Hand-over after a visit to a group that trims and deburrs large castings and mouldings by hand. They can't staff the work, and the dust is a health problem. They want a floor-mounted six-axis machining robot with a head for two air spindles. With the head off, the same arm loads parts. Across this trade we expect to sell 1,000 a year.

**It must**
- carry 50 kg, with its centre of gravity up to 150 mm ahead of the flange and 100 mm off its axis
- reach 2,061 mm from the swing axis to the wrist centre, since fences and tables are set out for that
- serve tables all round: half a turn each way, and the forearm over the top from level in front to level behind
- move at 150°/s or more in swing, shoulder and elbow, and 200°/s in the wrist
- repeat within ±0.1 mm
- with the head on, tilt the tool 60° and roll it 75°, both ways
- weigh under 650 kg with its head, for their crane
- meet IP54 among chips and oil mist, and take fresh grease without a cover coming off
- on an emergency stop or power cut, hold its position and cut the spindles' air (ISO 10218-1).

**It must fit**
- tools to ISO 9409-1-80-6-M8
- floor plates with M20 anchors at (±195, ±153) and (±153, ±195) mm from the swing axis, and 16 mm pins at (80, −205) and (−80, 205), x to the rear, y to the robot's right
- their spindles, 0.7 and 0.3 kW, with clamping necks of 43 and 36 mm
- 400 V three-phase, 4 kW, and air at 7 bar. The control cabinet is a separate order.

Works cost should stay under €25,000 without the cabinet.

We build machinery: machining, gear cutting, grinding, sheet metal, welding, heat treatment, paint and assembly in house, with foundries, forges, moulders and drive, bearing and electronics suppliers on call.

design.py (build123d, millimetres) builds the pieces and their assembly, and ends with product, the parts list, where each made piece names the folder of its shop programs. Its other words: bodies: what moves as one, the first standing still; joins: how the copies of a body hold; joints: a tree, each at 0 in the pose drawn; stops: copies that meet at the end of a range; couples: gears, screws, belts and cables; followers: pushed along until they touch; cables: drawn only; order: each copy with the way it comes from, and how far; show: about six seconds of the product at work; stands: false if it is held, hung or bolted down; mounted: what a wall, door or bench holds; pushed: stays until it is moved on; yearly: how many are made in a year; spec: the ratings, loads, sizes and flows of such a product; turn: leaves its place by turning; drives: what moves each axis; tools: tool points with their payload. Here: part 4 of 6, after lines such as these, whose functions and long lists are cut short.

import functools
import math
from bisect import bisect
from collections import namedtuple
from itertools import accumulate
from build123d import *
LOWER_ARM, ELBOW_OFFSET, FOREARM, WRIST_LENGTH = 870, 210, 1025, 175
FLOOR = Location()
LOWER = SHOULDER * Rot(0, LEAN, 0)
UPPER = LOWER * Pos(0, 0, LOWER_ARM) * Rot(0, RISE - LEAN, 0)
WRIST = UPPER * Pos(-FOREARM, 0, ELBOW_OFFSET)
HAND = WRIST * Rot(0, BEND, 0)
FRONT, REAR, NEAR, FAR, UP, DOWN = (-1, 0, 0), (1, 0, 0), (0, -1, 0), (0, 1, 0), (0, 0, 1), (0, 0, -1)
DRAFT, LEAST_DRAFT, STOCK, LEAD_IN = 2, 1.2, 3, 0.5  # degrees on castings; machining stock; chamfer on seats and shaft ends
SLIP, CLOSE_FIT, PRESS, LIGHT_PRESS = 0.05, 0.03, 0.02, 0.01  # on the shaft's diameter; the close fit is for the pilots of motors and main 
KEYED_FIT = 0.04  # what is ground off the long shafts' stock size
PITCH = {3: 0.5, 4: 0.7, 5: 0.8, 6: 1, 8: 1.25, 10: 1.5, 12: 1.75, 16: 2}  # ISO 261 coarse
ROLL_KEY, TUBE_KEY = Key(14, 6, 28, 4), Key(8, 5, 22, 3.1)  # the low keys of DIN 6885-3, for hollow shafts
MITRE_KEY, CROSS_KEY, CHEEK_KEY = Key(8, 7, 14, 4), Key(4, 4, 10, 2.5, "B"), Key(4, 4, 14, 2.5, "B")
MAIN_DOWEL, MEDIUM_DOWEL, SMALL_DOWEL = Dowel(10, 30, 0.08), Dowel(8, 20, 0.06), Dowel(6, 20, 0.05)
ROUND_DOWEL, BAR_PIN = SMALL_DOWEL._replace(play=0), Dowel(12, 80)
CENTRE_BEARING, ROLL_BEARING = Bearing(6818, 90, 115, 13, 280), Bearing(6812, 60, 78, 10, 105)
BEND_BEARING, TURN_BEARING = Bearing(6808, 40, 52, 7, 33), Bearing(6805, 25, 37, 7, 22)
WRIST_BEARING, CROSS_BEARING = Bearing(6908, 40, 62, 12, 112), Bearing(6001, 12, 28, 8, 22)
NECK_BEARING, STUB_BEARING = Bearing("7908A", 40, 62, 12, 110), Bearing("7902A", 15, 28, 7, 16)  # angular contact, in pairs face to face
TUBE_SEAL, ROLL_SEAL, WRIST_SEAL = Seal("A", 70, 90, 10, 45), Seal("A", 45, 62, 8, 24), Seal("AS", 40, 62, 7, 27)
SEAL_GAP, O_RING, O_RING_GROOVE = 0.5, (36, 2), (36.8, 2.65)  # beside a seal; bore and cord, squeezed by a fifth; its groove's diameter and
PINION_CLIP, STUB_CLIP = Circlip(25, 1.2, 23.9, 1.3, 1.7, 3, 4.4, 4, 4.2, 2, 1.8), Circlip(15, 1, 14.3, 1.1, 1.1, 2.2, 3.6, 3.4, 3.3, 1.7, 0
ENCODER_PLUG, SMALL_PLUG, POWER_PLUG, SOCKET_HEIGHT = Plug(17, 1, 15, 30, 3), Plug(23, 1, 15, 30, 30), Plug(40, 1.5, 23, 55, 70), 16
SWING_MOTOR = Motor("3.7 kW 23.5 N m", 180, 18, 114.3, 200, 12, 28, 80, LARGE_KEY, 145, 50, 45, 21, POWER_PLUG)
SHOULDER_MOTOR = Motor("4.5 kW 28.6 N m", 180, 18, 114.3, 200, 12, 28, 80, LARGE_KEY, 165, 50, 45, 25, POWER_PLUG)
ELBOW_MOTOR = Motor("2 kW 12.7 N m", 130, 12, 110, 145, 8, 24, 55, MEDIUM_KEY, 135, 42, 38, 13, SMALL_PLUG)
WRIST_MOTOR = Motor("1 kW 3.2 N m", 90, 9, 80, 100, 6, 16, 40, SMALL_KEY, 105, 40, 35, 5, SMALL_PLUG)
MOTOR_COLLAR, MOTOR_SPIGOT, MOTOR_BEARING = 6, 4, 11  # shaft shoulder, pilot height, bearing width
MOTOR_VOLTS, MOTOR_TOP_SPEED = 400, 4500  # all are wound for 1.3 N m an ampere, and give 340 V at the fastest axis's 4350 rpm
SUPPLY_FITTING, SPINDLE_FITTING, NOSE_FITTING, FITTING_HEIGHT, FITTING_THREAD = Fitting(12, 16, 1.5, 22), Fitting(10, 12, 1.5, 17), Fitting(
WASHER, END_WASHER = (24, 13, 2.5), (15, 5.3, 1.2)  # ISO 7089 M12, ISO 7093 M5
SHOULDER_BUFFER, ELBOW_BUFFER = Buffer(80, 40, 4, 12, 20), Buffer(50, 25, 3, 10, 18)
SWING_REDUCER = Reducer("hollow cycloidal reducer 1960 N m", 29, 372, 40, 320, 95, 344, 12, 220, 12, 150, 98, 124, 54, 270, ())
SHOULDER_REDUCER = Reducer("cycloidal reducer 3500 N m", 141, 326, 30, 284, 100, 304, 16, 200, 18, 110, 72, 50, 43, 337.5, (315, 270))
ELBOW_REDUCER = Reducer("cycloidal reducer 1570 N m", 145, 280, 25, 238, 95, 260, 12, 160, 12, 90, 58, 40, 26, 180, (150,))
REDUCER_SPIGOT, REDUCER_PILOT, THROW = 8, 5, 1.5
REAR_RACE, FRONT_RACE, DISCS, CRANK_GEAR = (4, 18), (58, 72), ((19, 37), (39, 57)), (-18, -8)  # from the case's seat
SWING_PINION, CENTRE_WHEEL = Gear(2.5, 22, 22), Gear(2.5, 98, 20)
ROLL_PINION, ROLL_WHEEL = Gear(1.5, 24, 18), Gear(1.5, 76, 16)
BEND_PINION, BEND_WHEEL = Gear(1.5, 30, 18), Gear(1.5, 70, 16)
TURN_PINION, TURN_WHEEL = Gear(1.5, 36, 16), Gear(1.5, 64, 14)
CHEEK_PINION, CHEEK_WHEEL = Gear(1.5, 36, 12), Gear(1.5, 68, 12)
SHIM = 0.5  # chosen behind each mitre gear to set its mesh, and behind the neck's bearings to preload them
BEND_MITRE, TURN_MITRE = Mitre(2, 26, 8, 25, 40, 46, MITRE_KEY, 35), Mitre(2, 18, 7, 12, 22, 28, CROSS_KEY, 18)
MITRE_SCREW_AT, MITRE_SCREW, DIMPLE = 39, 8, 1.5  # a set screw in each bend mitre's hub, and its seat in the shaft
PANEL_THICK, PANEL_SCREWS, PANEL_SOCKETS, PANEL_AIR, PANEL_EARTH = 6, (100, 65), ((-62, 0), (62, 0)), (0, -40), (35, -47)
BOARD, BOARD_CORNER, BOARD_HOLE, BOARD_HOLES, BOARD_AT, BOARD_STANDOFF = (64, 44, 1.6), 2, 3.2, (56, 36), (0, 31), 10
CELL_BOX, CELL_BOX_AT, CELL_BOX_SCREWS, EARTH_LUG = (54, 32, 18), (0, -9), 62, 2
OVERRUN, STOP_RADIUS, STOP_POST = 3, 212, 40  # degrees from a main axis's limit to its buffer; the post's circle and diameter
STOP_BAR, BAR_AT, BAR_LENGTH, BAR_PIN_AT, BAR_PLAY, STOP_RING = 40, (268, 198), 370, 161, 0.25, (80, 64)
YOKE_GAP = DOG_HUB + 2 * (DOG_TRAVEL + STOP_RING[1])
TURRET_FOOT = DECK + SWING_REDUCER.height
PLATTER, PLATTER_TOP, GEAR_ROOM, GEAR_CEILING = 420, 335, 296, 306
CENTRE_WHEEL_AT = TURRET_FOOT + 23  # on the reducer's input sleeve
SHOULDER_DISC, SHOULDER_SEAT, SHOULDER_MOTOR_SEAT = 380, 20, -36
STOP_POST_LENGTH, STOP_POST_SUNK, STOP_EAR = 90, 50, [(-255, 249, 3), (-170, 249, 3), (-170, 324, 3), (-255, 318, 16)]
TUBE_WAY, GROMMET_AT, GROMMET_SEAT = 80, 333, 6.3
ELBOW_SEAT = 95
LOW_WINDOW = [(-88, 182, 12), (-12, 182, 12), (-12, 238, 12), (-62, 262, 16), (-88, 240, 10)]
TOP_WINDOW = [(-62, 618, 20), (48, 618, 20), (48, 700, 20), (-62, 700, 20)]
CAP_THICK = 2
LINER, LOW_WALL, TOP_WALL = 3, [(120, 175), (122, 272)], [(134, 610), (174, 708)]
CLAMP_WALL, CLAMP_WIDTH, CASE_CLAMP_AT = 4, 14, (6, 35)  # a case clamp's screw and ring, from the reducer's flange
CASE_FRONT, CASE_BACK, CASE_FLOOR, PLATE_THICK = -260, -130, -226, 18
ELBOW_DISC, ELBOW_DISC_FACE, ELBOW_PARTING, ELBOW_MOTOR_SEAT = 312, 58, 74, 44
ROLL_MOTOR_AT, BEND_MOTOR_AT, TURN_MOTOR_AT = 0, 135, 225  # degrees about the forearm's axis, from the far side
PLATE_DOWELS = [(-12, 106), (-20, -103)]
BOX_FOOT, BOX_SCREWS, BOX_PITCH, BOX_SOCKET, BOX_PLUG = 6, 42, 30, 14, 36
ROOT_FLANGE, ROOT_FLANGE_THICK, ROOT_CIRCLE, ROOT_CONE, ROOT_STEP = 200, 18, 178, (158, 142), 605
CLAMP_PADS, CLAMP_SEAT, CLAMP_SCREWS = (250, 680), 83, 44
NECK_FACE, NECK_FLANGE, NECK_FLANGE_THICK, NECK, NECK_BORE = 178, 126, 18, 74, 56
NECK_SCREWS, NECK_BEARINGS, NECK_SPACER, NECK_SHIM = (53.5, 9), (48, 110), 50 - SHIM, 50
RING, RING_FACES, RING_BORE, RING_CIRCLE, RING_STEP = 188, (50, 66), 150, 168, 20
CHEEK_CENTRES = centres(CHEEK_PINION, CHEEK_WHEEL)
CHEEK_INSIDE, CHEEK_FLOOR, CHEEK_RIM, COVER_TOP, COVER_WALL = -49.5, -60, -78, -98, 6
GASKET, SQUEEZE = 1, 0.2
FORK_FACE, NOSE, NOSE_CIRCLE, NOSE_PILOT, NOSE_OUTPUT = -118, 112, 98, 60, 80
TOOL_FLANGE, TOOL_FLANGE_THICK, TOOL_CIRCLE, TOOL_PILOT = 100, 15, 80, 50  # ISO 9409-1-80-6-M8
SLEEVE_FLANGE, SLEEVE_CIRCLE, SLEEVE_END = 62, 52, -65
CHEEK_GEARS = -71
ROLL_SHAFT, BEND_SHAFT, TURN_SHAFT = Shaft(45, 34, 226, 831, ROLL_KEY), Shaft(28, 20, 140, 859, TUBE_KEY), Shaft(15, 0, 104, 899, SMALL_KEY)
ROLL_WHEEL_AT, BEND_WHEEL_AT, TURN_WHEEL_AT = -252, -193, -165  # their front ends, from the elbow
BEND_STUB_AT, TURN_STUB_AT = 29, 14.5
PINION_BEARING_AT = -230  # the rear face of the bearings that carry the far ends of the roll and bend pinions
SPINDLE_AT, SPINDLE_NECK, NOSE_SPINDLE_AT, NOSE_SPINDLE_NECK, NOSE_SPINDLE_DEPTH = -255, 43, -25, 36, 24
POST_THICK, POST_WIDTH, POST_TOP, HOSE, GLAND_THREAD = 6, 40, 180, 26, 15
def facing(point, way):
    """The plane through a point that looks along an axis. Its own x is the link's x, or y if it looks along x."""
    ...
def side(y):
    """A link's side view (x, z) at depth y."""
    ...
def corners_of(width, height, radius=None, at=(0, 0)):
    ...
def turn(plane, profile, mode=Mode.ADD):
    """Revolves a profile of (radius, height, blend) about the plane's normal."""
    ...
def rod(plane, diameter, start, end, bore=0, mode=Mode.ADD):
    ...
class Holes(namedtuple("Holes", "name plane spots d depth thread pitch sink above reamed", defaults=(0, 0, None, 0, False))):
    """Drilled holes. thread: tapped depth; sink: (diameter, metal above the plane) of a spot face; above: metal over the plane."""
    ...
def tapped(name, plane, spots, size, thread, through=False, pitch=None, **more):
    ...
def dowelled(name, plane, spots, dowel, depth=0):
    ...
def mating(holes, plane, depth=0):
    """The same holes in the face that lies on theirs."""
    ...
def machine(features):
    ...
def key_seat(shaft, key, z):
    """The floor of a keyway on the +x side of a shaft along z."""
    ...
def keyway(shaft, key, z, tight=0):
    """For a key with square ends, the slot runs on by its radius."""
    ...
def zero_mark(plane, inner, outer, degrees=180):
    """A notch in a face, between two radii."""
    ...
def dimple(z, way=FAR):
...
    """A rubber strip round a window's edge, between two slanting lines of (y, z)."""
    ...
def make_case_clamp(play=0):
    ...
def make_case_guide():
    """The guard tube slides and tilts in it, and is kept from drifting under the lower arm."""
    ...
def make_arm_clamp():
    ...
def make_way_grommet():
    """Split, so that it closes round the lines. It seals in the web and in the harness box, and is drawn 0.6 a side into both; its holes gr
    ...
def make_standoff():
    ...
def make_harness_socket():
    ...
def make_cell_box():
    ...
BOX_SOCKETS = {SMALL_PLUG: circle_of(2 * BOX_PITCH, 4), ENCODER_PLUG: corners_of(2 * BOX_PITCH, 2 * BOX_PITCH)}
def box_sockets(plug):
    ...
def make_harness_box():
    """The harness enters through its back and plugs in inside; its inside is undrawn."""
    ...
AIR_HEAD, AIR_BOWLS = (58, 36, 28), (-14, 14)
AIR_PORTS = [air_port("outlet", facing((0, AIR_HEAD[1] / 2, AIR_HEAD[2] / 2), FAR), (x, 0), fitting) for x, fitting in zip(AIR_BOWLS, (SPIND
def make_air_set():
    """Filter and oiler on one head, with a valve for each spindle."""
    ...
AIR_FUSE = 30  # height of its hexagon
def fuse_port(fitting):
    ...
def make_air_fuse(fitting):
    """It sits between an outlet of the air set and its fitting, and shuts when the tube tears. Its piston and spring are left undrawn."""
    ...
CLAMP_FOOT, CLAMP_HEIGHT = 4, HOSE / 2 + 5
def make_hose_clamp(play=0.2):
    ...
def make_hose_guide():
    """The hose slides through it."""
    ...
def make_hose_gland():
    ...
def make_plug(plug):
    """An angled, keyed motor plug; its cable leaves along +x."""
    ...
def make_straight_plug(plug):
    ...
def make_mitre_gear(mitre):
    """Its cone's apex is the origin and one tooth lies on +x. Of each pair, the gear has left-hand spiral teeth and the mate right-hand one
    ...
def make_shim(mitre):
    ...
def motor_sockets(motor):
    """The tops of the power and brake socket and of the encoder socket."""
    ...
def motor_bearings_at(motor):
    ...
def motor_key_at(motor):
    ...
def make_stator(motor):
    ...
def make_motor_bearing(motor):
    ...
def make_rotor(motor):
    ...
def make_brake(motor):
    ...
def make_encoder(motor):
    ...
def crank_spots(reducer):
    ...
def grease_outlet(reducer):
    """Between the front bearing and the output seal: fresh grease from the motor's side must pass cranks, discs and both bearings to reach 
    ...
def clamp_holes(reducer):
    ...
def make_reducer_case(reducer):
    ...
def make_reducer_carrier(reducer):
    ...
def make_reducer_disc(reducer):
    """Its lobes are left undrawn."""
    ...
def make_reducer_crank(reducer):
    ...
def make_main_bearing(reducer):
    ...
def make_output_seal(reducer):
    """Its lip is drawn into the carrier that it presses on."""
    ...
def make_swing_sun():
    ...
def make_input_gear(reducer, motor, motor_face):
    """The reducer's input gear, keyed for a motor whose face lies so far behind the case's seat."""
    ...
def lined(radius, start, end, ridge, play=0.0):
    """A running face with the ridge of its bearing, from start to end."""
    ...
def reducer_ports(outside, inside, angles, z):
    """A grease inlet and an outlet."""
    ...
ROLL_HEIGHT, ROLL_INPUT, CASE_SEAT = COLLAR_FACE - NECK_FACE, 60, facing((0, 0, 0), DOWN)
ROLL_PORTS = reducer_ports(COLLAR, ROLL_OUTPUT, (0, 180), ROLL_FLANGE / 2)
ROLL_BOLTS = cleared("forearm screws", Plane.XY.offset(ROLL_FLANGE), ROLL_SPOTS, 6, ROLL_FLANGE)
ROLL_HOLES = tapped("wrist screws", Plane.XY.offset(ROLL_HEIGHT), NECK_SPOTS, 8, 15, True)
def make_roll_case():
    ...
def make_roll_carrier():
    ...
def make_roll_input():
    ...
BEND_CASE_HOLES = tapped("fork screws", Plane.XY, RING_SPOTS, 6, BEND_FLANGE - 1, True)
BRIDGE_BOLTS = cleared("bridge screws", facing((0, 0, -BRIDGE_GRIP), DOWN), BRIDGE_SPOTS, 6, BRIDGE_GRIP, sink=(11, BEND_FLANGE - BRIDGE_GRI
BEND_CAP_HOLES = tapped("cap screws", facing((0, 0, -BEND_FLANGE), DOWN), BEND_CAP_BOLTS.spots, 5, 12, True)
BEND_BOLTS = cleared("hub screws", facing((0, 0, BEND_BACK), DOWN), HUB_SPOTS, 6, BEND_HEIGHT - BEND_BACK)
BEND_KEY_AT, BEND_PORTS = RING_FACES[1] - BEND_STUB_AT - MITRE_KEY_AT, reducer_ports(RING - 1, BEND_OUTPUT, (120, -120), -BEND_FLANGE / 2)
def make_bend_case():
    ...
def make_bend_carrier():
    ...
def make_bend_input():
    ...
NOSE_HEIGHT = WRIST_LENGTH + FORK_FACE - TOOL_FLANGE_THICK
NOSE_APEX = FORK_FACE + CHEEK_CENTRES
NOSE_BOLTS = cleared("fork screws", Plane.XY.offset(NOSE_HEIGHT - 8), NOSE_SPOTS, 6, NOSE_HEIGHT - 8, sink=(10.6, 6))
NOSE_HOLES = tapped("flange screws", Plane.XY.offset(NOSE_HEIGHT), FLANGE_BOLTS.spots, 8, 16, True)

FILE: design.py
# The last mitre gear slides onto the reducer's keyed input, so no press loads the reducer's bearings. The shaft ends short of its face: the end screw clamps it on its shim
NOSE_SLIDE, NOSE_SHORT = 0.02, 0.5
INPUT_WASHER, INPUT_SCREW, INPUT_RELIEF = (15, 5.3, 4), 16, 2  # the washer bridges the gear's bore; with the thread's relief it gives the screw a length to stretch
NOSE_KEY_AT, NOSE_INPUT_END = NOSE_APEX + TURN_STUB_AT + CROSS_KEY_AT, NOSE_APEX + TURN_STUB_AT + NOSE_SHORT
TURN_INPUT_END = tapped("input screw", facing((0, 0, NOSE_INPUT_END + INPUT_RELIEF), DOWN), [(0, 0)], 5, 12, sink=(INPUT_WASHER[1], INPUT_RELIEF))
TURN_PORTS, TURN_DOWEL = reducer_ports(NOSE, NOSE_OUTPUT, (90, 270), 12), dowelled("flange dowel", NOSE_HOLES.plane, CARRIER_DOWEL, SMALL_DOWEL)


def make_turn_case():
    spigot, top = NOSE_PILOT / 2 - SLIP / 2, NOSE_HEIGHT - 2
    with BuildPart() as case:
        turn(Plane.XY, [(12, -4), (spigot, -4), (spigot, 0), (NOSE / 2, 0), (NOSE / 2, top), *lined(NOSE_OUTPUT / 2, top, 4, 2, 0.05), (12, 4)])
        machine([NOSE_BOLTS, *TURN_PORTS, mating(NOSE_DOWEL, CASE_SEAT), zero_mark(Plane.XY.offset(top), NOSE_OUTPUT / 2 + 3, NOSE / 2 + 6, 90)])
    return case.part


def make_turn_carrier():
    spigot = FLANGE_PILOT / 2 - SLIP / 2
    with BuildPart() as carrier:
        turn(Plane.XY, [(NOSE_OUTPUT / 2, 5), *lined(NOSE_OUTPUT / 2, 4, NOSE_HEIGHT - 2, 2)[1:-1], (NOSE_OUTPUT / 2, NOSE_HEIGHT), (spigot, NOSE_HEIGHT), (spigot, NOSE_HEIGHT + 3), (0, NOSE_HEIGHT + 3),
                        (0, 33), *lined(10, 33, 5, 4, 0.05)])
        machine([NOSE_HOLES, TURN_DOWEL])
    return carrier.part


def make_turn_input():
    shoulder, end, r = NOSE_APEX + TURN_MITRE.back, NOSE_INPUT_END, (TURN_MITRE.bore - NOSE_SLIDE) / 2
    with BuildPart() as shaft:
        turn(Plane.XY, [(0, end), (r - LEAD_IN, end), (r, end + LEAD_IN), (r, shoulder), (10, shoulder), *lined(10, 5, 33, 4)[1:-1], (10, 32), (0, 32)])
        machine([keyway(TURN_MITRE.bore, CROSS_KEY, NOSE_KEY_AT), TURN_INPUT_END])
    return shaft.part


# ================================================================ bought: air spindles (shoulder on z = 0, cutter toward +z)
SPINDLE_BODY, SPINDLE_CAP, SPINDLE_NOSE, CUTTER_TIP = 46, (-68, -124), 118, 182
SPINDLE_PORT = air_port("air inlet", facing((0, 0, SPINDLE_CAP[1]), DOWN), (0, 0), SPINDLE_FITTING)
NOSE_SPINDLE_PORT = air_port("air inlet", facing((0, -SPINDLE_BODY / 2 - 36, 16), NEAR), (0, 0), NOSE_FITTING)


def make_spindle_body():
    r, neck = SPINDLE_BODY / 2, SPINDLE_NECK / 2
    with BuildPart() as body:
        turn(Plane.XY, [(0, SPINDLE_CAP[0]), (r, SPINDLE_CAP[0]), (r, 0), (neck, 0), (neck, 98, 3), (13, SPINDLE_NOSE, 1), *lined(7, SPINDLE_NOSE, -60, 8, 0.03), (0, -60)])
    return body.part


def make_spindle_cap():
    with BuildPart() as cap:
        turn(Plane.XY, [(0, SPINDLE_CAP[0]), (SPINDLE_BODY / 2 + 1, SPINDLE_CAP[0]), (SPINDLE_BODY / 2 + 1, SPINDLE_CAP[1], 6), (0, SPINDLE_CAP[1])])
        SPINDLE_PORT.cut()
    return cap.part


def make_spindle_shaft():
    with BuildPart() as shaft:
        turn(Plane.XY, [(0, -59), (7, -59), *lined(7, -60, SPINDLE_NOSE, 8)[1:-1], (7, SPINDLE_NOSE + 12), (9.5, SPINDLE_NOSE + 12),
                        (9.5, SPINDLE_NOSE + 32, 2), (4, SPINDLE_NOSE + 32), (4, CUTTER_TIP, 3), (0, CUTTER_TIP)])
    return shaft.part


def make_nose_spindle_body():
    r, neck = SPINDLE_BODY / 2, NOSE_SPINDLE_NECK / 2
    with BuildPart() as body:
        rod(NOSE_SPINDLE_PORT.plane, 18, -42, 0)
        turn(Plane.XY, [(0, -NOSE_SPINDLE_DEPTH), (neck, -NOSE_SPINDLE_DEPTH), (neck, 0), (r, 0), (r, 56, 4), (12, 74, 1), *lined(6, 74, -16, 8, 0.03), (0, -16)])
        NOSE_SPINDLE_PORT.cut()
    return body.part


def make_nose_spindle_shaft():
    with BuildPart() as shaft:
        turn(Plane.XY, [(0, -15), (6, -15), *lined(6, -16, 74, 8)[1:-1], (6, 77), (8.5, 77), (8.5, 90, 2), (3, 90), (3, 94), (6, 95), (0.5, 106), (0, 106)])
    return shaft.part


# ================================================================ where the units sit
def seat(frame, point, way, turned=0):
    return frame * facing(point, way).location * Rot(0, 0, turned)


def ahead(place, distance):
    return place * Pos(0, 0, distance)


def key_at(shaft_place, diameter, key, z):
    return shaft_place * key_seat(diameter, key, z).location


def on(frame, holes, lift=0):
    return [frame * place for place in holes.places(lift)]


def behind(frame, holes):
    """Screw places at the far ends of through holes."""
    return [place * Rot(180, 0, 0) for place in on(frame, holes, -holes.depth)]


def clocking(face, spot, centre=(0, 0)):
    """A diamond pin's place on a face: its relieved sides look toward and away from what centres the piece."""
    return face * Pos(spot) * Rot(0, 0, math.degrees(math.atan2(spot[1] - centre[1], spot[0] - centre[0])))


SWING_UNIT, SHOULDER_UNIT, ELBOW_UNIT = TURRET_UNDER.location, SHOULDER_FACE.location, UPPER * ELBOW_FACE.location
ROLL_UNIT, BEND_UNIT, TURN_UNIT = WRIST * COLLAR_SEAT.location, seat(HAND, RING_SEAT.origin, NEAR), HAND * NOSE_SEAT.location
BEND_CARRIER = seat(WRIST, RING_SEAT.origin, NEAR)
SHOULDER_CARRIER, ELBOW_CARRIER = seat(LOWER, (0, SHOULDER_SEAT, 0), FAR), seat(LOWER, (0, ELBOW_SEAT, LOWER_ARM), FAR)
PLATE = UPPER * CASE_RIM.location
PANEL = PANEL_SEAT.location
PANEL_INSIDE = PANEL * Rot(0, 180, 0)

# Motors, turned so that their sockets are within reach
SWING_DRIVE = seat(FLOOR, PEDESTAL_SEAT.origin, DOWN, 90)
SHOULDER_DRIVE = seat(FLOOR, SHOULDER_MOTOR_FACE.origin, FAR, 90)
ELBOW_DRIVE = seat(UPPER, ELBOW_MOTOR_FACE.origin, FAR, 90)
WRIST_FACES = [PLATE * Pos(x, y, PLATE_THICK) * Rot(180, 0, 0) for x, y in WRIST_MOTOR_SPOTS]
WRIST_DRIVES = [face * Rot(0, 0, turned) for face, turned in zip(WRIST_FACES, (-90, 180, 180))]
MOTORS = [(SWING_MOTOR, SWING_DRIVE), (SHOULDER_MOTOR, SHOULDER_DRIVE), (ELBOW_MOTOR, ELBOW_DRIVE), *((WRIST_MOTOR, place) for place in WRIST_DRIVES)]
PLUG_TURNS = [(0, 0), (180, 180), (0, 0), (180, 180), (135, 160), (135, 135)]
PLUGS = [[place * socket.location * Rot(0, 0, turned) for socket, turned in zip(motor_sockets(motor), turns)] for (motor, place), turns in zip(MOTORS, PLUG_TURNS)]
POWER_PLUGS, SMALL_PLUGS = ([power for (motor, _), (power, _) in zip(MOTORS, PLUGS) if motor.plug is plug] for plug in (POWER_PLUG, SMALL_PLUG))
ENCODER_PLUGS, BOX = [signal for _, signal in PLUGS], UPPER * BOX_SEAT.location
BOX_PLUGS = {plug: [BOX * socket.location for socket in box_sockets(plug)] for plug in BOX_SOCKETS}

# Rotors and gears, turned into mesh
CENTRE = Pos(0, 0, CENTRE_WHEEL_AT)
SWING_ROTOR = seat(FLOOR, PEDESTAL_SEAT.origin, DOWN, -in_mesh(CENTRE_WHEEL, 0, 0, SWING_PINION))
WRIST_ROTORS = [face * Rot(0, 0, -in_mesh(wheel, 0, angle, gear)) for face, angle, wheel, gear in
                zip(WRIST_FACES, (ROLL_MOTOR_AT, BEND_MOTOR_AT, TURN_MOTOR_AT), (ROLL_WHEEL, BEND_WHEEL, TURN_WHEEL), (ROLL_PINION, BEND_PINION, TURN_PINION))]
SHAFT_LINE = seat(WRIST, (0, 0, 0), REAR)  # z counts from the wrist centre toward the elbow
CASE_LINE = ahead(SHAFT_LINE, FOREARM)
BEND_CROSS = mitre_mate(SHAFT_LINE, Vector(FAR), BEND_MITRE)
REAR_CROSS = mitre_mate(SHAFT_LINE, Vector(NEAR), TURN_MITRE)
CHEEK_PLANE = Plane(HAND * side(0).location)
FRONT_CROSS = seat(HAND, (-CHEEK_CENTRES, 0, 0), NEAR, in_mesh(CHEEK_WHEEL, CHEEK_PLANE.x_dir.get_signed_angle(Plane(REAR_CROSS).x_dir, CHEEK_PLANE.z_dir), 180, CHEEK_PINION))
NOSE_CROSS = mitre_mate(FRONT_CROSS, Plane(TURN_UNIT).z_dir, TURN_MITRE)
CROSSES, BEND_MITRES, TURN_MITRES = (REAR_CROSS, FRONT_CROSS), (SHAFT_LINE, BEND_CROSS), (SHAFT_LINE, REAR_CROSS, FRONT_CROSS, NOSE_CROSS)
BEND_INPUT, TURN_INPUT = ahead(BEND_CROSS, RING_FACES[1]) * Rot(180, 0, 0), ahead(NOSE_CROSS, -NOSE_APEX)
SLEEVES = [seat(HAND, (x, -TURN_MITRE.back, 0), NEAR) for x in CROSS_AXES]
CROSS_BEARINGS = [ahead(sleeve, z) for sleeve in SLEEVES for z in (0, SLEEVE_LENGTH - CROSS_BEARING.width)]
O_RINGS, HUB_SEAL = [ahead(sleeve, O_RING_AT) for sleeve in SLEEVES], seat(WRIST, HUB_NEAR.origin, FAR)
SUPPORT_BEARING, ROOT_SEAL = ahead(HUB_SEAL, WRIST_SEAL.width + SEAL_GAP), ahead(WRIST * ROLL_SEAL_SEAT.plane.location, -ROLL_SEAL_SEAT.depth)
NECK_PAIR, STUB_PAIR = [ahead(SHAFT_LINE, x) for x in NECK_BEARINGS], [ahead(SHAFT_LINE, STUB_PAIR_AT + k * STUB_BEARING.width) for k in (0, 1)]
SPACER_SEAT = ahead(NECK_PAIR[1], NECK_BEARING.width)
RING_SCREW_TOP = THRUST_RING.outside[0][0] / 2 - RING_BEVEL - (1 - RING_SCREW_TIP / 2) + RING_SCREW[1]  # where its cone lies on the ring's bevel
RING_SCREWS = [on(ahead(SHAFT_LINE, BEND_STUB_AT), hole, RING_SCREW_TOP - 45 / 2)[0] for hole in RING_SCREW_HOLES]
TURN_BEARINGS = [ahead(CASE_LINE, x) for x in (TURN_WHEEL_AT, CASE_BACK)]
PINION_BEARINGS = [ahead(UPPER * plane.location, CASE_FRONT - PINION_BEARING_AT) for plane in PINION_SEATS]
GEARS = {
    "Swing pinion": ahead(SWING_ROTOR, MOTOR_COLLAR),
    **{f"{axis} pinion": ahead(rotor, MOTOR_COLLAR) for axis, rotor in zip(("Roll", "Bend", "Turn"), WRIST_ROTORS)},
    "Roll wheel": ahead(CASE_LINE, ROLL_WHEEL_AT), "Bend wheel": ahead(CASE_LINE, BEND_WHEEL_AT), "Turn wheel": ahead(CASE_LINE, TURN_WHEEL_AT),
    "Cheek wheel": ahead(REAR_CROSS, -SLEEVE_END), "Cheek pinion": ahead(FRONT_CROSS, -SLEEVE_END),
}
PINION_CLIPS = [ahead(GEARS[name], wheel.groove.start) for name, wheel in WHEELS.items() if wheel.groove]
SET_SCREW = 6
SET_SCREWS = [ahead(GEARS[name] * wheel.set_screw.plane.location, wheel.bore / 2 + SET_SCREW - wheel.set_screw.plane.origin.Y - (KEYED_FIT / 2 if "wheel" in name else 0))
              for name, wheel in WHEELS.items() if wheel.set_screw]
MITRE_SET_SCREWS = [ahead(place * dimple(MITRE_SCREW_AT).plane.location, MITRE_SCREW - DIMPLE) for place in BEND_MITRES]
*MITRE_WASHERS, INPUT_WASHER_AT = [ahead(place, TURN_STUB_AT) * Rot(180, 0, 0) for place in TURN_MITRES]

TOOL = ahead(TURN_UNIT, NOSE_HEIGHT)
HEAD_ADAPTER = ahead(TOOL, TOOL_FLANGE_THICK - ADAPTER_SPIGOT)
HOSE_POST = seat(HAND, (BLOCK_NECK - POST_THICK, 0, 0), REAR)
SPINDLE, NOSE_SPINDLE = seat(HAND, SPINDLE_BORE.plane.origin, DOWN), HAND * NOSE_BORE.plane.location
COVER, BEND_CAP = seat(HAND, (0, CHEEK_RIM - GASKET + SQUEEZE, 0), NEAR), BEND_UNIT * BEND_CAP_HOLES.plane.location
AIR_SET, (HOSE_GUIDE, HOSE_CLAMP) = UPPER * AIR_SEAT.location, (WRIST * Pos(x, 0, CLAMP_SEAT) for x in CLAMP_PADS)
BOARD_SEAT, CELL_SEAT = PANEL_INSIDE * Pos(*BOARD_AT, BOARD_STANDOFF), PANEL_INSIDE * Pos(*CELL_BOX_AT)
VALVE, EARTH = PANEL_INSIDE * Pos(*PANEL_AIR), behind(PANEL, EARTH_HOLE)[0]
LUGS = [EARTH, on(FLOOR, BASE_EARTH_HOLE)[0] * Rot(0, 0, 90), on(LOWER, ARM_EARTH_HOLE)[0] * Rot(0, 0, 180)]
INLET, ARM_CLAMPS, WAY = on(VALVE, VALVE_PORT)[0], [LOWER * boss.location for boss in ARM_CLAMP_SEATS], UPPER * WAY_MOUTH.location
*CASE_CLAMPS, CASE_GUIDE = [on(unit, clamp_holes(reducer)[k])[0] * Rot(0, 0, 90)
                            for unit, reducer, k in ((SHOULDER_UNIT, SHOULDER_REDUCER, 0), (ELBOW_UNIT, ELBOW_REDUCER, 0), (SHOULDER_UNIT, SHOULDER_REDUCER, 1))]
BUFFERS, ELBOW_BUFFERS = [on(FLOOR, hole)[0] for hole in STOP_HOLES], [on(UPPER, hole)[0] for hole in LUG_HOLES]

BAR_AXIS, POST_SEAT = seat(FLOOR, (BAR_AT[0], 0, BAR_AT[1]), NEAR), Pos(-STOP_RADIUS, 0, TURRET_FOOT + STOP_POST_SUNK - STOP_POST_LENGTH)
STOP_RINGS = [ahead(BAR_AXIS, z) for z in (-YOKE_GAP / 2, YOKE_GAP / 2 - STOP_RING[1])]
AIR_FUSES = [on(AIR_SET, port)[0] for port in AIR_PORTS]
SPINDLE_FITTINGS, NOSE_FITTINGS = on(AIR_SET, AIR_PORTS[0], AIR_FUSE) + on(SPINDLE, SPINDLE_PORT), on(AIR_SET, AIR_PORTS[1], AIR_FUSE) + on(NOSE_SPINDLE, NOSE_SPINDLE_PORT)
FILLS = [*on(FLOOR, SWING_FILL), *on(FLOOR, SHOULDER_FILL), *on(UPPER, ELBOW_FILL), *on(PLATE, CASE_FILL), *on(COVER, WRIST_FILL)]
VENTS = [*on(FLOOR, SWING_VENT), *on(SHOULDER_UNIT, grease_outlet(SHOULDER_REDUCER)), *on(ELBOW_UNIT, grease_outlet(ELBOW_REDUCER)), *on(PLATE, CASE_VENT)]
DRAIN = on(SWING_UNIT, grease_outlet(SWING_REDUCER))[0]
WRIST_PLUGS = on(HAND, WRIST_VENT) + [on(frame, port, -1)[0] for frame, ports in ((WRIST, HUB_PORTS), (HAND, NOSE_PORTS), (ROLL_UNIT, ROLL_PORTS), (BEND_UNIT, BEND_PORTS), (TURN_UNIT, TURN_PORTS))
                                      for port in ports]

# Diamond pins clock every link on its reducer: size, and for each the place of its middle and the piece that it is pressed into
DOWELS = {
    "Main dowel": (MAIN_DOWEL, [(clocking(frame * hole.plane.location, *hole.spots), piece) for frame, hole, piece in (
        (FLOOR, BASE_DOWEL, "Base"), (FLOOR, TURRET_DOWELS[0], "Turret"), (FLOOR, TURRET_DOWELS[1], "Turret"),
        (LOWER, arm_dowel(ARM_HUB), "Lower arm"), (LOWER, arm_dowel(ARM_HEAD), "Lower arm"), (UPPER, ELBOW_DOWEL, "Elbow housing"))]),
    "Plate dowel": (ROUND_DOWEL, [(PLATE * Pos(PLATE_DOWELS[0]), "Elbow housing")]),
    "Plate diamond pin": (SMALL_DOWEL, [(clocking(PLATE, PLATE_DOWELS[1], PLATE_DOWELS[0]), "Elbow housing")]),
    "Root dowel": (MEDIUM_DOWEL, [(clocking(UPPER * CASE_FACE.location, *ROOT_DOWEL.spots), "Elbow housing")]),
    "Wrist dowel": (SMALL_DOWEL, [(clocking(frame * hole.plane.location, *hole.spots), piece) for frame, hole, piece in (
        (WRIST, COLLAR_DOWEL, "Forearm"), (WRIST, NECK_DOWEL, "Wrist base"), (WRIST, HUB_DOWEL, "Wrist base"),
        (HAND, RING_DOWEL, "Wrist fork"), (HAND, NOSE_DOWEL, "Wrist fork"), (TOOL, mating(TURN_DOWEL, CASE_SEAT), "Tool flange"))]),
    "Tool dowel": (MEDIUM_DOWEL, [(clocking(TOOL * FLANGE_FACE.location, *TOOL_DOWEL), "Tool flange"), (clocking(HEAD_ADAPTER * ADAPTER_FACE.location, *BLOCK_DOWEL), "Head adapter")]),
    "Bar pin": (BAR_PIN, [(on(FLOOR, BAR_PIN_HOLE, -BAR_PIN.length / 2)[0], "Base")]),
}

# ISO 4762 screws of class 12.9, set with threadlocker, which also seals the holes that open into grease: size, length, places
SCREWS = {
    "Base screw": (12, 50, on(FLOOR, BASE_BOLTS)),
    "Turret screw": (12, 60, on(FLOOR, SWING_CASE_HOLES, SWING_REDUCER.thick)),
    "Centre wheel screw": (6, 30, on(CENTRE, CENTRE_BOLTS)),
    "Large motor screw": (12, 35, on(FLOOR, SWING_MOTOR_HOLES, SWING_MOTOR.flange) + on(FLOOR, SHOULDER_MOTOR_HOLES, SHOULDER_MOTOR.flange)),
    "Hoist screw": (10, 16, on(FLOOR, HOIST_HOLES)),
    "Shoulder case screw": (12, 50, on(FLOOR, SHOULDER_CASE_HOLES, SHOULDER_REDUCER.thick)),
    "Shoulder carrier screw": (12, 45, on(LOWER, arm_bolts(ARM_HUB), WASHER[2])),
    "Elbow carrier screw": (12, 45, on(LOWER, arm_bolts(ARM_HEAD), WASHER[2])),
    "Case clamp screw": (6, 12, [ahead(clamp, CLAMP_WALL) for clamp in (*CASE_CLAMPS, CASE_GUIDE)]),
    "Arm clamp screw": (8, 25, [on(LOWER, hole)[0] for hole in ARM_CLAMP_HOLES]),
    "Elbow case screw": (12, 45, on(UPPER, ELBOW_CASE_HOLES, ELBOW_REDUCER.thick)),
    "Cap screw": (5, 10, on(LOWER, cap_holes(ARM_HUB), CAP_THICK) + on(LOWER, cap_holes(ARM_HEAD), CAP_THICK)),
    "Elbow motor screw": (8, 25, on(UPPER, ELBOW_MOTOR_HOLES, ELBOW_MOTOR.flange)),
    "Motor plate screw": (8, 30, on(PLATE, PLATE_BOLTS)),
    "Wrist motor screw": (6, 20, on(PLATE, WRIST_MOTOR_HOLES, WRIST_MOTOR.flange)),
    "Forearm screw": (10, 35, on(UPPER, ROOT_HOLES, ROOT_FLANGE_THICK)),
    "Roll case screw": (6, 25, on(ROLL_UNIT, ROLL_BOLTS)),
    "Neck screw": (8, 30, on(ROLL_UNIT, ROLL_HOLES, NECK_FLANGE_THICK)),
    "Bend case screw": (6, 30, on(BEND_UNIT, BEND_CASE_HOLES, RING_FACES[1] - RING_FACES[0])),
    "Bridge screw": (6, 20, on(BEND_UNIT, BRIDGE_BOLTS)),
    "Bend carrier screw": (6, 60, on(BEND_CARRIER, BEND_BOLTS)),
    "Bend cap screw": (5, 16, on(BEND_CAP, BEND_CAP_BOLTS)),
    "Sleeve screw": (4, 12, [place for sleeve in SLEEVES for place in on(sleeve, SLEEVE_BOLTS)]),
    "Cheek gear screw": (5, 10, [ahead(cross, CHEEK_WHEEL.width - CHEEK_GEARS + END_WASHER[2]) for cross in CROSSES]),
    "Mitre screw": (5, 10, [ahead(washer, END_WASHER[2]) for washer in MITRE_WASHERS]),
    "Input screw": (5, INPUT_SCREW, [ahead(INPUT_WASHER_AT, INPUT_WASHER[2])]),
    "Wrist cover screw": (5, 16, on(COVER, COVER_BOLTS)),
    "Nose screw": (6, 45, on(TURN_UNIT, NOSE_BOLTS)),
    "Flange screw": (8, 20, on(TOOL, FLANGE_BOLTS)),
    "Adapter screw": (8, 20, on(HEAD_ADAPTER, ADAPTER_BOLTS)),
    "Block screw": (6, 20, [seat(HAND, (BLOCK_NECK, y, z), FRONT) for y, z in BLOCK_SPOTS if z < 0]),
    "Post screw": (6, 25, [seat(HAND, (BLOCK_NECK - POST_THICK, y, z), FRONT) for y, z in BLOCK_SPOTS if z > 0]),
    "Clamp screw": (6, 45, on(HAND, CLAMP_BOLTS)),
    "Hose clamp screw": (5, 10, on(WRIST, CLAMP_HOLES, CLAMP_FOOT)),
    "Bracket screw": (6, 8, on(UPPER, BRACKET_HOLES) + on(UPPER, UPPER_BRACKET_HOLES)),
    "Air set screw": (5, 35, on(UPPER, AIR_HOLES, AIR_HEAD[2])),
    "Harness box screw": (5, 16, on(UPPER, BOX_HOLES, BOX_FOOT)),
    "Earth screw": (6, 8, [ahead(EARTH, EARTH_LUG)]),
    "Bond screw": (6, 12, [ahead(lug, EARTH_LUG) for lug in LUGS[1:]]),
    "Panel screw": (6, 16, on(FLOOR, PANEL_HOLES, PANEL_THICK)),
    "Valve screw": (4, 12, on(PANEL, VALVE_BOLTS)),
    "Socket screw": (4, 10, on(PANEL, SOCKET_HOLES, 4)),
    "Board screw": (3, 6, [BOARD_SEAT * Pos(x, y, BOARD[2]) for x, y in corners_of(*BOARD_HOLES)]),
    "Cell box screw": (3, 8, [ahead(place, 2) for place in behind(PANEL, CELL_BOX_HOLES)]),
}


def screws(name):
    size, length, places = SCREWS[name]
    return [place * make_cap_screw(size, length) for place in places]


def copies(places, piece):
    return [place * piece for place in places]


def dowels(name):
    dowel, seats = DOWELS[name]
    return copies([ahead(place, -dowel.length / 2) for place, _ in seats], make_diamond_pin(dowel) if dowel.play else make_dowel(dowel))


def discs(place, reducer):
    return copies([place * Pos(way * THROW, 0, start) for way, (start, _) in zip((1, -1), DISCS)], make_reducer_disc(reducer))


def cranks(place, reducer):
    return copies([place * Pos(x, y) for x, y in crank_spots(reducer)], make_reducer_crank(reducer))


def main_bearings(place, reducer):
    return copies([ahead(place, race[0]) for race in (REAR_RACE, FRONT_RACE)], make_main_bearing(reducer))


def motor_bearings(motor, *places):
    return copies([ahead(place, z) for place in places for z in motor_bearings_at(motor)], make_motor_bearing(motor))


def shaft_keys(shaft):
    return copies([ahead(SHAFT_LINE, shaft.front) * way.plane.location for way in shaft_keyways(shaft)], make_key(shaft.key))


def motor_keys(motor, rotors):
    return copies([key_at(rotor, motor.shaft, motor.key, motor_key_at(motor)) for rotor in rotors], make_key(motor.key))


if __name__ == "__main__":
    assembly = Compound(children=[
        FLOOR * make_base(),  # Base-1
        Pos(0, 0, TUBE_AT) * make_cable_tube(),  # Cable tube-1
        PANEL * make_connector_panel(),  # Connector panel-1
        PANEL * Pos(*PANEL_SOCKETS[1], PANEL_THICK) * make_harness_socket(),  # Harness socket-1
        PANEL * Pos(*PANEL_SOCKETS[0], PANEL_THICK) * make_harness_socket(),  # Signal socket-1
        INLET * make_air_fitting(SUPPLY_FITTING),  # Air inlet-1
        VALVE * make_dump_valve(),  # Dump valve-1
        *copies(LUGS, make_earth_lug()),  # Earth lug
        ahead(BAR_AXIS, -BAR_LENGTH / 2) * make_stop_bar(),  # Stop bar-1
        BAR_AXIS * make_stop_dog(),  # Stop dog-1
        *copies(STOP_RINGS, make_stop_ring()),  # Stop ring
        *copies(behind(PANEL, STANDOFF_HOLES), make_standoff()),  # Standoff
        BOARD_SEAT * make_battery_board(),  # Battery board-1
        CELL_SEAT * make_cell_box(),  # Cell box-1
        FLOOR * make_turret(),  # Turret-1
        CENTRE * make_centre_wheel(),  # Centre wheel-1
        Pos(0, 0, GEAR_CEILING) * make_inner_ring(CENTRE_BEARING),  # Centre bearing inner-1
        Pos(0, 0, GEAR_CEILING) * make_outer_ring(CENTRE_BEARING),  # Centre bearing outer-1
        Pos(0, 0, SEAL_AT) * make_tube_seal(),  # Tube seal-1
        Pos(0, 0, GROMMET_AT) * make_tube_grommet(),  # Tube grommet-1
        SWING_UNIT * make_swing_sun(),  # Swing reducer input-1
        SWING_UNIT * make_reducer_case(SWING_REDUCER),  # Swing reducer case-1
        *main_bearings(SWING_UNIT, SWING_REDUCER),  # Swing reducer bearing
        ahead(SWING_UNIT, SWING_REDUCER.height - 18) * make_output_seal(SWING_REDUCER),  # Swing reducer seal-1
        SWING_UNIT * make_reducer_carrier(SWING_REDUCER),  # Swing reducer carrier-1
        *discs(SWING_UNIT, SWING_REDUCER),  # Swing reducer disc
        *cranks(SWING_UNIT, SWING_REDUCER),  # Swing reducer crank
        SWING_DRIVE * make_stator(SWING_MOTOR),  # Swing motor stator-1
        SWING_ROTOR * make_rotor(SWING_MOTOR),  # Swing motor rotor-1
        *motor_bearings(SWING_MOTOR, SWING_DRIVE),  # Swing motor bearing
        SWING_DRIVE * make_brake(SWING_MOTOR),  # Swing motor brake-1
        SWING_DRIVE * make_encoder(SWING_MOTOR),  # Swing motor encoder-1
        GEARS["Swing pinion"] * make_swing_pinion(),  # Swing pinion-1
        POST_SEAT * make_stop_post(),  # Stop post-1
        *copies(BUFFERS, make_buffer(SHOULDER_BUFFER)),  # Buffer
        *copies(BUFFERS, make_buffer_plate(SHOULDER_BUFFER)),  # Buffer plate
        *copies(ELBOW_BUFFERS, make_buffer(ELBOW_BUFFER)),  # Elbow buffer
        *copies(ELBOW_BUFFERS, make_buffer_plate(ELBOW_BUFFER)),  # Elbow buffer plate
        SHOULDER_UNIT * Rot(0, 0, 90) * make_input_gear(SHOULDER_REDUCER, SHOULDER_MOTOR, SHOULDER_SEAT - SHOULDER_MOTOR_SEAT),  # Shoulder reducer input-1
        SHOULDER_UNIT * make_reducer_case(SHOULDER_REDUCER),  # Shoulder reducer case-1
        *main_bearings(SHOULDER_UNIT, SHOULDER_REDUCER),  # Shoulder reducer bearing
        ahead(SHOULDER_UNIT, SHOULDER_REDUCER.height - 18) * make_output_seal(SHOULDER_REDUCER),  # Shoulder reducer seal-1
        SHOULDER_CARRIER * make_reducer_carrier(SHOULDER_REDUCER),  # Shoulder reducer carrier-1
        *discs(SHOULDER_CARRIER, SHOULDER_REDUCER),  # Shoulder reducer disc
        *cranks(SHOULDER_CARRIER, SHOULDER_REDUCER),  # Shoulder reducer crank
        SHOULDER_DRIVE * make_stator(SHOULDER_MOTOR),  # Shoulder motor stator-1
        SHOULDER_DRIVE * make_rotor(SHOULDER_MOTOR),  # Shoulder motor rotor-1
        *motor_bearings(SHOULDER_MOTOR, SHOULDER_DRIVE),  # Shoulder motor bearing
        SHOULDER_DRIVE * make_brake(SHOULDER_MOTOR),  # Shoulder motor brake-1
        SHOULDER_DRIVE * make_encoder(SHOULDER_MOTOR),  # Shoulder motor encoder-1
        *motor_keys(SWING_MOTOR, [SWING_ROTOR, SHOULDER_DRIVE]),  # Large motor key
        LOWER * make_lower_arm(),  # Lower arm-1
        LOWER * cap_holes(ARM_HUB).plane.location * make_shoulder_cap(),  # Shoulder cap-1
        LOWER * cap_holes(ARM_HEAD).plane.location * make_elbow_cap(),  # Elbow cap-1
        *copies(on(LOWER, arm_bolts(ARM_HUB)), make_ring(*WASHER)),  # Shoulder washer
        *copies(on(LOWER, arm_bolts(ARM_HEAD)), make_ring(*WASHER)),  # Elbow washer
        LOWER * make_window_liner(LOW_WINDOW, LOW_WALL),  # Low window liner-1
        LOWER * make_window_liner(TOP_WINDOW, TOP_WALL),  # Top window liner-1
        *copies(ARM_CLAMPS, make_arm_clamp()),  # Arm clamp
        *copies(CASE_CLAMPS, make_case_clamp()),  # Case clamp
        CASE_GUIDE * make_case_guide(),  # Case guide-1
        WAY * make_way_grommet(),  # Way grommet-1
        UPPER * make_elbow_housing(),  # Elbow housing-1
        ELBOW_UNIT * Rot(0, 0, 90) * make_input_gear(ELBOW_REDUCER, ELBOW_MOTOR, ELBOW_SEAT - ELBOW_MOTOR_SEAT),  # Elbow reducer input-1
        ELBOW_UNIT * make_reducer_case(ELBOW_REDUCER),  # Elbow reducer case-1
        *main_bearings(ELBOW_UNIT, ELBOW_REDUCER),  # Elbow reducer bearing
        ahead(ELBOW_UNIT, ELBOW_REDUCER.height - 18) * make_output_seal(ELBOW_REDUCER),  # Elbow reducer seal-1
        ELBOW_CARRIER * make_reducer_carrier(ELBOW_REDUCER),  # Elbow reducer carrier-1
        *discs(ELBOW_CARRIER, ELBOW_REDUCER),  # Elbow reducer disc
        *cranks(ELBOW_CARRIER, ELBOW_REDUCER),  # Elbow reducer crank
        ELBOW_DRIVE * make_stator(ELBOW_MOTOR),  # Elbow motor stator-1
        ELBOW_DRIVE * make_rotor(ELBOW_MOTOR),  # Elbow motor rotor-1
        *motor_bearings(ELBOW_MOTOR, ELBOW_DRIVE),  # Elbow motor bearing
        ELBOW_DRIVE * make_brake(ELBOW_MOTOR),  # Elbow motor brake-1
        ELBOW_DRIVE * make_encoder(ELBOW_MOTOR),  # Elbow motor encoder-1
        *motor_keys(ELBOW_MOTOR, [ELBOW_DRIVE]),  # Elbow motor key
        PLATE * make_motor_plate(),  # Motor plate-1
        *copies(WRIST_DRIVES, make_stator(WRIST_MOTOR)),  # Wrist motor stator
        *copies(WRIST_ROTORS, make_rotor(WRIST_MOTOR)),  # Wrist motor rotor
        *motor_bearings(WRIST_MOTOR, *WRIST_DRIVES),  # Wrist motor bearing
        *copies(WRIST_DRIVES, make_brake(WRIST_MOTOR)),  # Wrist motor brake
        *copies(WRIST_DRIVES, make_encoder(WRIST_MOTOR)),  # Wrist motor encoder
        *motor_keys(WRIST_MOTOR, WRIST_ROTORS),  # Wrist motor key
        *copies(POWER_PLUGS, make_plug(POWER_PLUG)),  # Power plug
        *copies(SMALL_PLUGS, make_plug(SMALL_PLUG)),  # Motor plug
        *copies(ENCODER_PLUGS, make_plug(ENCODER_PLUG)),  # Encoder plug
        *copies(BOX_PLUGS[SMALL_PLUG], make_straight_plug(SMALL_PLUG)),  # Box power plug
        *copies(BOX_PLUGS[ENCODER_PLUG], make_straight_plug(ENCODER_PLUG)),  # Box encoder plug
        GEARS["Roll pinion"] * make_roll_pinion(),  # Roll pinion-1
        GEARS["Bend pinion"] * make_bend_pinion(),  # Bend pinion-1
        GEARS["Turn pinion"] * make_turn_pinion(),  # Turn pinion-1
        GEARS["Roll wheel"] * make_roll_wheel(),  # Roll wheel-1
        GEARS["Bend wheel"] * make_bend_wheel(),  # Bend wheel-1
        GEARS["Turn wheel"] * make_turn_wheel(),  # Turn wheel-1
        *copies(SET_SCREWS, make_set_screw(5, SET_SCREW)),  # Set screw
        GEARS["Roll wheel"] * make_inner_ring(ROLL_BEARING),  # Roll bearing inner-1
        GEARS["Roll wheel"] * make_outer_ring(ROLL_BEARING),  # Roll bearing outer-1
        GEARS["Bend wheel"] * make_inner_ring(BEND_BEARING),  # Bend bearing inner-1
        GEARS["Bend wheel"] * make_outer_ring(BEND_BEARING),  # Bend bearing outer-1

        *copies(TURN_BEARINGS, make_inner_ring(TURN_BEARING)),  # Turn bearing inner
        *copies(TURN_BEARINGS, make_outer_ring(TURN_BEARING)),  # Turn bearing outer
        *copies(PINION_BEARINGS, make_inner_ring(TURN_BEARING)),  # Pinion bearing inner
        *copies(PINION_BEARINGS, make_outer_ring(TURN_BEARING)),  # Pinion bearing outer
        *copies(PINION_CLIPS, make_circlip(PINION_CLIP)),  # Pinion circlip
        ahead(SHAFT_LINE, ROLL_SHAFT.front) * make_roll_shaft(),  # Roll shaft-1
        ahead(SHAFT_LINE, BEND_SHAFT.front) * make_bend_shaft(),  # Bend shaft-1
        ahead(SHAFT_LINE, TURN_SHAFT.front) * make_turn_shaft(),  # Turn shaft-1
        *shaft_keys(ROLL_SHAFT),  # Roll key
        *shaft_keys(BEND_SHAFT),  # Tube key
        *shaft_keys(TURN_SHAFT),  # Shaft key
        BOX * make_harness_box(),  # Harness box-1
        AIR_SET * make_air_set(),  # Air set-1
        WRIST * make_forearm(),  # Forearm-1
        ROOT_SEAL * make_shaft_seal(ROLL_SEAL),  # Roll seal-1
        HOSE_GUIDE * make_hose_guide(),  # Hose guide-1
        HOSE_CLAMP * make_hose_clamp(),  # Hose clamp-1
        ROLL_UNIT * make_roll_case(),  # Roll reducer case-1
        ROLL_UNIT * make_roll_carrier(),  # Roll reducer carrier-1
        ROLL_UNIT * make_roll_input(),  # Roll reducer input-1
        WRIST * make_wrist_base(),  # Wrist base-1
        SUPPORT_BEARING * make_inner_ring(WRIST_BEARING),  # Wrist bearing inner-1
        SUPPORT_BEARING * make_outer_ring(WRIST_BEARING),  # Wrist bearing outer-1
        HUB_SEAL * make_shaft_seal(WRIST_SEAL),  # Wrist seal-1
        *copies(NECK_PAIR, make_inner_ring(NECK_BEARING)),  # Neck bearing inner
        *copies(NECK_PAIR, make_outer_ring(NECK_BEARING)),  # Neck bearing outer
        SPACER_SEAT * make_neck_spacer(),  # Neck spacer-1
        ahead(SPACER_SEAT, NECK_SPACER) * make_ring(NECK_BEARING.outside - 0.1, NECK_SHIM + 0.1, SHIM),  # Neck shim-1
        ahead(SHAFT_LINE, BEND_STUB_AT) * make_bend_stub(),  # Bend stub-1
        ahead(SHAFT_LINE, TURN_STUB_AT) * make_turn_stub(),  # Turn stub-1
        ahead(SHAFT_LINE, NEEDLES_AT) * make_needle_bearing_cup(),  # Needle cup-1
        ahead(SHAFT_LINE, NEEDLES_AT) * make_needle_bearing_needles(),  # Needle cage-1
        *copies(STUB_PAIR, make_inner_ring(STUB_BEARING)),  # Stub bearing inner
        *copies(STUB_PAIR, make_outer_ring(STUB_BEARING)),  # Stub bearing outer
        ahead(STUB_PAIR[0], -STUB_CLIP.thick) * make_circlip(STUB_CLIP),  # Stub circlip-1
        ahead(SHAFT_LINE, RING_AT) * make_thrust_ring(),  # Thrust ring-1
        *copies(RING_SCREWS, make_ring_screw()),  # Ring screw
        BEND_MITRES[0] * make_mitre_gear(BEND_MITRE),  # Bend mitre gear-1
        BEND_MITRES[1] * make_mitre_gear(BEND_MITRE),  # Bend mitre mate-1
        *copies(TURN_MITRES[::2], make_mitre_gear(TURN_MITRE)),  # Turn mitre gear
        *copies(TURN_MITRES[1::2], make_mitre_gear(TURN_MITRE)),  # Turn mitre mate
        *copies([ahead(place, BEND_MITRE.back - SHIM) for place in BEND_MITRES], make_shim(BEND_MITRE)),  # Bend shim
        *copies([ahead(place, TURN_MITRE.back - SHIM) for place in TURN_MITRES], make_shim(TURN_MITRE)),  # Turn shim
        *copies(MITRE_SET_SCREWS, make_set_screw(5, MITRE_SCREW)),  # Mitre set screw
        *copies(MITRE_WASHERS, make_ring(*END_WASHER)),  # Mitre washer
        *copies([INPUT_WASHER_AT], make_ring(*INPUT_WASHER)),  # Input washer
        *copies([key_at(place, BEND_MITRE.bore, MITRE_KEY, BEND_STUB_AT + MITRE_KEY_AT) for place in BEND_MITRES], make_key(MITRE_KEY)),  # Mitre key
        *copies([key_at(place, TURN_MITRE.bore, CROSS_KEY, TURN_STUB_AT + CROSS_KEY_AT) for place in TURN_MITRES], make_key(CROSS_KEY)),  # Cross key
        *copies([key_at(place, CROSS_BEARING.bore, CHEEK_KEY, TURN_STUB_AT + CHEEK_KEY_AT) for place in CROSSES], make_key(CHEEK_KEY)),  # Cheek key
        HAND * make_wrist_fork(),  # Wrist fork-1
        BEND_UNIT * make_bend_case(),  # Bend reducer case-1
        BEND_CARRIER * make_bend_carrier(),  # Bend reducer carrier-1
        BEND_INPUT * make_bend_input(),  # Bend reducer input-1
        BEND_CAP * make_bend_cap(),  # Bend cap-1
        *copies(SLEEVES, make_cross_sleeve()),  # Cross sleeve
        *copies(O_RINGS, make_o_ring()),  # Sleeve O-ring
        *copies([ahead(cross, TURN_STUB_AT) for cross in CROSSES], make_cross_shaft()),  # Cross shaft
        *copies(CROSS_BEARINGS, make_inner_ring(CROSS_BEARING)),  # Cross bearing inner
        *copies(CROSS_BEARINGS, make_outer_ring(CROSS_BEARING)),  # Cross bearing outer
        GEARS["Cheek wheel"] * make_cheek_wheel(),  # Cheek wheel-1
        GEARS["Cheek pinion"] * make_cheek_pinion(),  # Cheek pinion-1
        *copies([ahead(cross, CHEEK_WHEEL.width - CHEEK_GEARS) for cross in CROSSES], make_ring(*END_WASHER)),  # Gear washer
        ahead(COVER, SQUEEZE / 2 - GASKET) * make_wrist_gasket(),  # Wrist gasket-1
        COVER * make_wrist_cover(),  # Wrist cover-1
        TURN_UNIT * make_turn_case(),  # Turn reducer case-1
        TURN_UNIT * make_turn_carrier(),  # Turn reducer carrier-1
        TURN_INPUT * make_turn_input(),  # Turn reducer input-1
        TOOL * make_tool_flange(),  # Tool flange-1
        HEAD_ADAPTER * make_head_adapter(),  # Head adapter-1
        HAND * make_spindle_block(),  # Spindle block-1
        HOSE_POST * make_hose_post(),  # Hose post-1
        HOSE_POST * Pos(0, POST_TOP, POST_THICK) * make_hose_gland(),  # Hose gland-1
        HOSE_POST * Pos(0, POST_TOP, -6) * make_lock_nut(32, GLAND, 6),  # Gland nut-1
        SPINDLE * make_spindle_body(),  # Spindle body-1
        SPINDLE * make_spindle_cap(),  # Spindle motor-1
        SPINDLE * make_spindle_shaft(),  # Spindle shaft-1
        NOSE_SPINDLE * make_nose_spindle_body(),  # Nose spindle body-1
        NOSE_SPINDLE * make_nose_spindle_shaft(),  # Nose spindle shaft-1
        AIR_FUSES[0] * make_air_fuse(SPINDLE_FITTING),  # Spindle fuse-1
        AIR_FUSES[1] * make_air_fuse(NOSE_FITTING),  # Nose fuse-1
        *copies(SPINDLE_FITTINGS, make_air_fitting(SPINDLE_FITTING)),  # Spindle fitting
        *copies(NOSE_FITTINGS, make_air_fitting(NOSE_FITTING)),  # Nose fitting
        *copies(FILLS, make_grease_nipple_nipple()),  # Grease nipple
        *copies(VENTS, make_vent_plug()),  # Vent plug
        DRAIN * make_vent_plug(),  # Drain plug-1
        *copies(WRIST_PLUGS, make_set_screw(8, 8)),  # Wrist plug
        *dowels("Main dowel"),  # Main dowel
        *dowels("Plate dowel"),  # Plate dowel
        *dowels("Plate diamond pin"),  # Plate diamond pin
        *dowels("Root dowel"),  # Root dowel
        *dowels("Wrist dowel"),  # Wrist dowel
        *dowels("Tool dowel"),  # Tool dowel
        *dowels("Bar pin"),  # Bar pin
        *screws("Base screw"),  # Base screw
        *screws("Turret screw"),  # Turret screw
        *screws("Centre wheel screw"),  # Centre wheel screw
        *screws("Large motor screw"),  # Large motor screw
        *screws("Hoist screw"),  # Hoist screw
        *screws("Shoulder case screw"),  # Shoulder case screw
        *screws("Shoulder carrier screw"),  # Shoulder carrier screw
        *screws("Elbow carrier screw"),  # Elbow carrier screw
        *screws("Case clamp screw"),  # Case clamp screw
        *screws("Arm clamp screw"),  # Arm clamp screw
        *screws("Elbow case screw"),  # Elbow case screw
        *screws("Cap screw"),  # Cap screw
        *screws("Elbow motor screw"),  # Elbow motor screw
        *screws("Motor plate screw"),  # Motor plate screw
        *screws("Wrist motor screw"),  # Wrist motor screw
        *screws("Forearm screw"),  # Forearm screw
        *screws("Roll case screw"),  # Roll case screw
        *screws("Neck screw"),  # Neck screw
        *screws("Bend case screw"),  # Bend case screw
        *screws("Bridge screw"),  # Bridge screw
        *screws("Bend carrier screw"),  # Bend carrier screw
        *screws("Bend cap screw"),  # Bend cap screw
        *screws("Sleeve screw"),  # Sleeve screw
        *screws("Cheek gear screw"),  # Cheek gear screw
        *screws("Mitre screw"),  # Mitre screw
        *screws("Input screw"),  # Input screw
        *screws("Wrist cover screw"),  # Wrist cover screw
        *screws("Nose screw"),  # Nose screw
        *screws("Flange screw"),  # Flange screw
        *screws("Adapter screw"),  # Adapter screw
        *screws("Block screw"),  # Block screw
        *screws("Post screw"),  # Post screw
        *screws("Clamp screw"),  # Clamp screw
        *screws("Hose clamp screw"),  # Hose clamp screw
        *screws("Bracket screw"),  # Bracket screw
        *screws("Air set screw"),  # Air set screw
        *screws("Harness box screw"),  # Harness box screw
        *screws("Earth screw"),  # Earth screw
        *screws("Bond screw"),  # Bond screw
        *screws("Panel screw"),  # Panel screw
        *screws("Valve screw"),  # Valve screw
        *screws("Socket screw"),  # Socket screw
        *screws("Board screw"),  # Board screw
        *screws("Cell box screw"),  # Cell box screw
    ])


# ================================================================ the product
BLUE, BLACK = "#2f76cf paint", "black paint"


def every(name, *numbers):
    """Copies by number; of a screw with no numbers given, all."""
    return [f"{name}-{k}" for k in numbers or range(1, len(SCREWS[name][2]) + 1 if name in SCREWS else 2)]


def all_of(*names):
    return [copy for name in names for copy in (name if isinstance(name, list) else every(name))]


def made(name, material, finish, *features):
    threads = [thread for feature in features if isinstance(feature, Holes) for thread in feature.threads()]
    return {name: {"folder": name.lower().replace(" ", "_"), "material": material, "finish": finish, **({"threads": threads} if threads else {})}}


def bought(name, what, material, finish, grams, *threads):
    return {name: {"bought": what, "material": material, "finish": finish, "grams": round(grams, 1), **({"threads": list(threads)} if threads else {})}}


def thread(male, d, pitch, start, end, plane=Plane.XY):
    return {"male": male, "d": d, "pitch": pitch, "from": list(plane.offset(start).origin), "to": list(plane.offset(end).origin)}


def key_piece(name, key):
    what = f"parallel key DIN6885{'-3' * (key in (ROLL_KEY, TUBE_KEY))} {key.form} {key.width} x {key.height} x {key.length}, steel C45"
    return bought(name, what, "steel C45", "bright steel", key.width * key.height * key.length * 0.0074)


def dowel_piece(name, dowel):
    if not dowel.play:
        return {name: {"bought": f"ISO2338 {dowel.d}x{dowel.length}"}}
    what = f"diamond locating pin {dowel.d} x {dowel.length}, hardened and ground, press shank p6, relieved head {dowel.d - dowel.play:g}"
    return bought(name, what, "steel", "ground steel", 0.0049 * dowel.d**2 * dowel.length)


def plug_piece(name, plug, grams, form="angled"):
    use = "encoder" if plug is ENCODER_PLUG else "power"
    return bought(name, f"{form} circular {use} plug M{plug.thread}, keyed, with cable clamp, {plug.amps} A", "zinc", "nickel", grams, thread(False, plug.thread, plug.pitch, -10, 0))


def buffer_pieces(name, buffer):
    what = f"solid polyurethane stop buffer {buffer.d} x {buffer.height}, 90 Shore A, on a steel plate with M{buffer.stud} stud"
    area = math.pi * buffer.d**2 / 4000
    return (bought(name, what, "TPU", "black rubber", 1.2 * area * (buffer.height - buffer.plate))
            | bought(f"{name} plate", what, "steel", "zinc steel", 8.8 * area * buffer.plate, thread(True, buffer.stud, PITCH[buffer.stud], 0, -buffer.reach)))


def mitre_pieces(name, mitre, grams, *threads):
    what = f"hardened spiral mitre gear of a lapped pair, module {mitre.module}, {mitre.teeth} teeth, bore {mitre.bore} with {mitre.key.width} mm keyway"
    return (bought(f"{name} mitre gear", f"left-hand {what}", "alloy steel", "blackened steel", grams, *threads)
            | bought(f"{name} mitre mate", f"right-hand {what}", "alloy steel", "blackened steel", grams, *threads)
            | bought(f"{name} shim", f"shim ring DIN988 {mitre.bore} x {mitre.shim}, 0.3 to 0.7 thick as needed", "steel", "bright steel", 0.006 * (mitre.shim**2 - mitre.bore**2) * SHIM))


def threads_of(*features):
    return [thread for feature in features for thread in feature.threads()]


def fitting_piece(name, fitting, grams, finish="#2a9be0 plastic"):
    what = f"push-in pneumatic fitting M{fitting.thread}x{fitting.pitch}, {fitting.tube} mm tube, straight, with O-ring, 10 bar"
    return bought(name, what, "brass", finish, grams, thread(True, fitting.thread, fitting.pitch, 0, -FITTING_THREAD))


def fuse_piece(name, fitting, grams):
    what = f"air fuse M{fitting.thread}x{fitting.pitch}, male and female, set to shut above its spindle's flow, 10 bar"
    return bought(name, what, "aluminium", "aluminium", grams, thread(True, fitting.thread, fitting.pitch, 0, -FITTING_THREAD), *fuse_port(fitting).threads())


def bearing_pieces(name, bearing):
    kind = f"angular contact ball bearing {bearing.number}-2RS" if bearing in (NECK_BEARING, STUB_BEARING) else f"ball bearing {bearing.number}-2RS C3"
    what = f"{kind}, {bearing.bore} x {bearing.outside} x {bearing.width}"
    return bought(f"{name} inner", what, "bearing steel", "ground steel", 0.35 * bearing.grams) | bought(f"{name} outer", what, "bearing steel", "ground steel", 0.65 * bearing.grams)


def seal_piece(name, seal):
    return bought(name, f"rotary shaft seal {seal.bore} x {seal.outside} x {seal.width}, type {seal.form}, nbr", "rubber", "black rubber", seal.grams)


def circlip_piece(name, clip):
    return bought(name, f"shaft circlip DIN 471 {clip.shaft} x {clip.thick}, groove {clip.groove} x {clip.width}", "spring steel", "blackened steel", clip.grams)


def motor_pieces(name, motor):
    what, grams = f"AC servo motor {MOTOR_VOLTS} V {motor.rating}, top speed {MOTOR_TOP_SPEED} rpm, with shaft seal, 24 V brake and absolute encoder", 1000 * motor.kg
    power, signal = (thread(True, plug.thread, plug.pitch, -10, 0, plane) for plug, plane in zip((motor.plug, ENCODER_PLUG), motor_sockets(motor)))
    return (bought(f"{name} motor stator", what, "steel", BLACK, 0.586 * grams, power) | bought(f"{name} motor rotor", what, "steel", "bright steel", 0.22 * grams)
            | bought(f"{name} motor bearing", what, "bearing steel", "ground steel", 0.007 * grams)
            | bought(f"{name} motor brake", what, "steel", BLACK, 0.15 * grams) | bought(f"{name} motor encoder", what, "aluminium", "dark grey paint", 0.03 * grams, signal))
